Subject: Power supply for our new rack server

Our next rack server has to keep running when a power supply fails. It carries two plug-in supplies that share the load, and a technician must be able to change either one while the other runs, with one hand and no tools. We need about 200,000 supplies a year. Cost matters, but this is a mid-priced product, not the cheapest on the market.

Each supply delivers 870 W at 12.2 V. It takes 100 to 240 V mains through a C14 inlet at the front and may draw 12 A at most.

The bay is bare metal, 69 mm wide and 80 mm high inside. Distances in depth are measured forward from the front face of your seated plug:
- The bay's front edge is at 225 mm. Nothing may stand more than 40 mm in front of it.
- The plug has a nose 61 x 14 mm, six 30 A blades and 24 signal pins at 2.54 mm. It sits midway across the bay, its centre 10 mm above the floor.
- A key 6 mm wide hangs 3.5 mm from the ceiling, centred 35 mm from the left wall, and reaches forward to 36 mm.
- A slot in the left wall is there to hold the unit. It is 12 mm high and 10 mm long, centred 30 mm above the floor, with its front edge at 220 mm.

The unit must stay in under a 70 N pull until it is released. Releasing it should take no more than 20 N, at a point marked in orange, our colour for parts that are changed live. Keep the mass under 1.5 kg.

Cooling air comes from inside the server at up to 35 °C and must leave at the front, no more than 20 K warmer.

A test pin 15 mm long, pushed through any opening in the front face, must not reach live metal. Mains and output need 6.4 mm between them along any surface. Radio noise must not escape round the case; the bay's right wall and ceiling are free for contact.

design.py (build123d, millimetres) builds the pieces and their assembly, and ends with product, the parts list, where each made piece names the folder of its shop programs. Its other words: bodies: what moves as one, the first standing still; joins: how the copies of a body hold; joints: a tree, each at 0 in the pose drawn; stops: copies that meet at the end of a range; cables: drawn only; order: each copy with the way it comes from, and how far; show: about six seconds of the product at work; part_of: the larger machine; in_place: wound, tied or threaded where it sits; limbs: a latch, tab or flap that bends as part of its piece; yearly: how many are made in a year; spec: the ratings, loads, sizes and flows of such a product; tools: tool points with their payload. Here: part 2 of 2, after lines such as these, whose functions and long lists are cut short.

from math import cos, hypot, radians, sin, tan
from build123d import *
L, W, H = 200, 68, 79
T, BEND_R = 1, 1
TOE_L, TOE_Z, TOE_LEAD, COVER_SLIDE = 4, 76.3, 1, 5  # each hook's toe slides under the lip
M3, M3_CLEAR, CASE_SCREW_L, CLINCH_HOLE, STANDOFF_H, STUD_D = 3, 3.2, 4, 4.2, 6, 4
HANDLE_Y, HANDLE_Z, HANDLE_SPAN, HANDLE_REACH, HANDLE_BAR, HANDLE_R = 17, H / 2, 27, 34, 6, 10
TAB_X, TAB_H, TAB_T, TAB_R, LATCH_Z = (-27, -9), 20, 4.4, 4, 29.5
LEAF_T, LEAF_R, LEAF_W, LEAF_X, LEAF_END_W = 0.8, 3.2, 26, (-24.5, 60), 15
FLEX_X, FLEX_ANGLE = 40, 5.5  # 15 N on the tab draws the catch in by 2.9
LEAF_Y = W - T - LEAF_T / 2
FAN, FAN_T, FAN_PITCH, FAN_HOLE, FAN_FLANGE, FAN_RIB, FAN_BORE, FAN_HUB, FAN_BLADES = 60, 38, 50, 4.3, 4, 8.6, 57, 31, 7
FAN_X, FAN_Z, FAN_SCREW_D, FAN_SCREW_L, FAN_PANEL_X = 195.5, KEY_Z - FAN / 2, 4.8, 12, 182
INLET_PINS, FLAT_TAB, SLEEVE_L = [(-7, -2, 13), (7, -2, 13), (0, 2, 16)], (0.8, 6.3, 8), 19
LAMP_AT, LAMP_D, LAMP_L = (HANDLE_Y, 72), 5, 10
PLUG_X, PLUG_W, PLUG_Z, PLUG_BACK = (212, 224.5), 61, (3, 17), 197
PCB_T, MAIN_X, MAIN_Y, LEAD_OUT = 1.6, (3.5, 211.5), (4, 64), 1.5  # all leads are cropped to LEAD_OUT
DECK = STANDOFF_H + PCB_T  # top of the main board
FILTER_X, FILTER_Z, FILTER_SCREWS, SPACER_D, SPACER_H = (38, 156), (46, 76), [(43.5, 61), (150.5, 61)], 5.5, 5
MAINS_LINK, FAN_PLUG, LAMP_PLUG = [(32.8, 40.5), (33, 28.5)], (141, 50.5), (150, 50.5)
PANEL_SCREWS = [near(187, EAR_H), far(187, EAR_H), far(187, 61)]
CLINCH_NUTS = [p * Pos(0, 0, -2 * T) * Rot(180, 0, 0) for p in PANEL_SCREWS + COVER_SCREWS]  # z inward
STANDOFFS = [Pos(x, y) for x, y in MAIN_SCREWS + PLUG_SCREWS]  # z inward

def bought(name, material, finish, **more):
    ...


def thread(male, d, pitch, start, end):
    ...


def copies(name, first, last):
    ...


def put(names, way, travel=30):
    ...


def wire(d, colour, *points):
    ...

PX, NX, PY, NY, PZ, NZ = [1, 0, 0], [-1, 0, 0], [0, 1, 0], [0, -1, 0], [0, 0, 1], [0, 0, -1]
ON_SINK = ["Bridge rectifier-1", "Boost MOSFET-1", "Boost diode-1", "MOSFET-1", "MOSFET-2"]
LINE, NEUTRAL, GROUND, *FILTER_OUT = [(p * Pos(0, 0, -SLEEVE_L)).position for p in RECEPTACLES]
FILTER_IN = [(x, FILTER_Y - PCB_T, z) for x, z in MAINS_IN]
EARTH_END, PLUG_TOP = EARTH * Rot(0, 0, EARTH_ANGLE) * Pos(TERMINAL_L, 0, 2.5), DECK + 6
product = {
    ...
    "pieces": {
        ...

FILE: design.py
        "Spacer": bought("solder-in spacer M3 x 5, tinned", "steel", "tin", grams=0.7, threads=[thread(False, M3, 0.5, (0, 0, -SPACER_H), (0, 0, PCB_T))]),
        "Handle screw": {"bought": "TAPPING 2.9x9.5"},
        "Case screw": bought("undercut countersunk screw M3x4, cross recess, with locking patch", "steel", "chrome", grams=0.3,
                             threads=[thread(True, M3, 0.5, (0, 0, -T), (0, 0, -CASE_SCREW_L))]),

        "Fan screw": bought("self-tapping fan screw 4.8 x 12, cross recess", "steel", "zinc steel", grams=1.3,
                            threads=[thread(True, FAN_SCREW_D, -1.6, (0, 0, 0), (0, 0, -FAN_SCREW_L))]),
        "Strip rivet": bought("countersunk rivet 2 x 2.4", "steel", "blackened steel", grams=0.07, set=True),
        "Panel rivet": bought("countersunk rivet 2 x 3.7, small head", "steel", "blackened steel", grams=0.08, set=True),
        "Leaf rivet": bought("countersunk rivet 2 x 3", "steel", "blackened steel", grams=0.08, set=True),
    },
    "bodies": {"case": ["Base-1"], "rotor": ["Fan rotor-1"]},
    "joins": [
        ["Release tab-1", "Latch leaf-1", "overmould"], ["Label-1", "Cover-1", "glue"], ["Liner-1", "Base-1", "glue"], ["Cord strap-1", "Handle-1", "tie"],
        ["Inlet-1", "Vent panel-1", "snap"], ["Status lamp-1", "Vent panel-1", "snap"],
        *[[c, "Control board-1", "solder"] for c in ["Header-1"] + copies("Brace", 1, 2)],
        *[[c, "Filter board-1", "solder"] for c in copies("Spacer", 1, 2) + copies("Mains tab", 1, 2)],
        *[[c, "Base-1", "press"] for c in copies("Standoff", 1, len(STANDOFFS)) + ["Earth stud-1"]],
        *[[c, "Fan panel-1" if i < len(PANEL_SCREWS) else "Cover-1", "press"] for i, c in enumerate(copies("Clinch nut", 1, len(CLINCH_NUTS)))],
        *[[c, tab, "press"] for c, tab in zip(copies("Receptacle", 1, 5), 3 * ["Inlet-1"] + copies("Mains tab", 1, 2))],  # sprung lips with a detent
        *[[c, "PFC heat sink-1", "press"] for c in copies("Sink pin", 1, 3)],
        *[[c, "Main board-1", "solder"] for c in ON_SINK + copies("Sink pin", 1, 3) + copies("Bus plate", 1, 2) + copies("Brace", 1, 2)
          + ["Header-1", "Transformer coil-1", "Output contacts-1"]],
    ],
    "joints": [{"name": "fan", "type": "hinge", "on": "case", "moves": "rotor", "at": [FAN_X, W / 2, FAN_Z], "axis": PX}],
    # The leaf bends all along its length, from its first rivet
    "limbs": [{"name": "latch", "of": "Latch leaf-1", "box": [[TAB_X[0], W - 12, -LEAF_W], [FLEX_X, W + 4, LEAF_W]],
               "at": [FLEX_X, LEAF_Y, 0], "axis": PZ, "range": [0, FLEX_ANGLE], "with": ["Release tab-1"]}],
    "stops": [{"joint": "latch", "at": FLEX_ANGLE, "between": ["latch", "Vent panel-1"]}],
    "cables": [
        wire(2.6, "brown", (LINE, PX), ((44, 50, 67), PZ), (FILTER_IN[0], PY)),
        wire(2.6, "blue", (NEUTRAL, PX), ((50, 48, 51), PY), (FILTER_IN[1], PY)),
        wire(2.6, "green", (GROUND, PX), ((40, 44, 69), PZ), ((33, 56, 69), PY), (EARTH_END.position, list(-Plane(EARTH_END).x_dir))),
        # The main board's two leads have silicone insulation, are glued at their holes, and run along the filter's chokes, clear of the fins
        wire(2.6, "brown", (FILTER_OUT[0], NY), ((143, 32, 66), NX), ((125, 35.6, 58), NX), ((50, 35.6, 53), NX), ((38, 38, 47), NX),
             ((MAINS_LINK[0][0], 40, 38), NZ), ((*MAINS_LINK[0], DECK), NZ)),
        wire(2.6, "blue", (FILTER_OUT[1], NY), ((143, 32, 52), NX), ((125, 35.6, 55), NX), ((50, 35.4, 50), NX), ((38, 34.5, 46.5), NX),
             ((MAINS_LINK[1][0], 32, 38), NZ), ((*MAINS_LINK[1], DECK), NZ)),
        # The fan's lead is long enough to be plugged in before the fan goes home
        *[wire(1.2, colour, ((FAN_X - FAN_T, 45 + 1.3 * i, 19), NX), ((154 - 1.3 * i, 47, 32), PZ), ((149 - 1.3 * i, 36, 42), NY), ((146 - 1.3 * i, 26, 36), NZ),
               ((144 - 1.3 * i, 38, 30), PY), ((FAN_PLUG[0] + 3 - 2 * i, FAN_PLUG[1], PLUG_TOP), NZ))
          for i, colour in enumerate(("blue", "yellow", "red", "black"))],
        *[wire(1.2, colour, ((LAMP_L, LAMP_AT[0] + i, LAMP_AT[1]), PX), ((15 - i, 27, LAMP_AT[1]), PY), ((23, 35 + i, LAMP_AT[1]), PX),
               ((120, 34 + i, LAMP_AT[1]), PX), ((139 - i, 26, 58), NZ), ((LAMP_PLUG[0] - i, 42, 38), PY), ((LAMP_PLUG[0] - i, LAMP_PLUG[1], PLUG_TOP), NZ))
          for i, colour in ((1, "red"), (-1, "black"))],
    ],
    "order": [
        put("Base-1", PZ),
        put(copies("Standoff", 1, len(STANDOFFS)), NZ),
        put("Earth stud-1", PY),
        put("Finger strip-1", PY, 20),
        put(copies("Strip rivet", 1, 5), NY),
        put("Toothed washer-1", NY), put("Earth terminal-1", NY), put("Earth nut-1", NY),
        {"group": "rear", "steps": [put("Vent panel-1", PZ), put(["Handle-1", "Inlet-1"], NX), put(["Status lamp-1"] + copies("Handle screw", 1, 2), PX)]},
        put("@rear", NX, 60),
        put(copies("Panel rivet", 1, 2), NY),
        put(copies("Panel rivet", 3, 4), PY),
        {"group": "latch", "steps": [put("Latch leaf-1", PZ), put("Release tab-1", NX)]},
        {"put": ["@latch"], "path": [[0, -3.2, 0], [-70, 0, 0]]},
        put(copies("Leaf rivet", 1, 2), PY),
        put("Liner-1", PZ, 80),
        {"group": "sink", "steps": [put("PFC heat sink-1", PZ), put(copies("Sink pin", 1, 3), NZ), put(ON_SINK, PY), put(copies("Device screw", 1, 5), PY)]},
        {"group": "control", "steps": [put("Control board-1", PZ), put(["Header-1"] + copies("Brace", 1, 2), NY)]},
        {"group": "board", "steps": [put("Main board-1", PZ), put(copies("Bus plate", 1, 2), PZ), put(["Output connector-1", "Output contacts-1"], PZ),
                                     put(["Transformer core-1", "Transformer coil-1"], PZ), put("@sink", PZ), put("@control", PZ)]},
        {"put": ["@board"], "path": [[0, 0, 1.8], [230, 0, 0]]},
        put(copies("Board screw", 1, 3) + copies("Connector screw", 1, 2), PZ, 80),
        {"group": "fan", "steps": [put("Fan panel-1", PZ), put("Clinch nut-1", PY, 10), put(copies("Clinch nut", 2, 3), NY, 10),
                                   put(["Fan frame-1", "Fan rotor-1"], NX, 50), put(copies("Fan screw", 1, 4), PX)]},
        {"put": ["@fan"], "path": [[0, 0, 2.5], [70, 0, 0]]},  # fan and lamp are plugged in before the filter board covers their sockets
        put("Case screw-1", NY),
        put(copies("Case screw", 2, 3), PY),
        {"group": "filter", "steps": [put("Filter board-1", PZ), put(copies("Spacer", 1, 2), PY), put(copies("Mains tab", 1, 2), NY)]},
        {"put": ["@filter"], "path": [[0, -2.1, 0], [0, 0, 40]]},
        put(copies("Case screw", 6, 7), PY),
        {"put": copies("Receptacle", 1, 3), "path": [[FLAT_TAB[2] + 1, 0, 0], [0, 0, 40]]},
        *[{"put": [c], "path": [[0, -FLAT_TAB[2] - 1, 0], [0, 0, 40]]} for c in ("Receptacle-5", "Receptacle-4")],
        {"group": "lid", "steps": [put("Cover-1", PZ), put(copies("Clinch nut", 4, 5), NY, 10), put("Finger strip-2", NZ), put(copies("Strip rivet", 6, 10), PZ)]},
        {"put": ["@lid"], "path": [[COVER_SLIDE, 0, 0], [0, 0, 40]]},
        put(copies("Case screw", 4, 5), PY),
        put("Label-1", PZ),
        {"put": ["Cord strap-1"], "in_place": "wound"},
    ],

    "show": [{"move": {"latch": FLEX_ANGLE}, "seconds": 1}, {"move": {"latch": 0}, "seconds": 0.6}, {"light": True, "seconds": 0.6},
             {"move": {"fan": 2160}, "seconds": 4, "steady": True}],
    "spec": {
        "volts": 230, "watts": 870,  # takes 100 to 240 V; the watts are its output
        "grams": 1300, "size": [PLUG_X[1] + HANDLE_REACH, W, H],  # without strap, fingers and catch
        "live": {"PFC heat sink-1": 340},  # tied to the rectified mains; it carries the half bridge too
        "mates": [["Inlet-1", "C14"], ["Fan panel-1", "fan 60 seat"]],
        "swap": {"pull": NX, "grip": "Handle-1", "release": "latch", "tools": False},
        "air": {"in": PX, "watts": 100, "rise": 15},  # this loss and the parts' losses are those at 100 V, the worst case
        "amps": {"Bus plate-1": 71, "Bus plate-2": 71},
        "loads": [{"on": "Handle-1", "newtons": 80, "way": way} for way in (NX, PX)],
    },
}
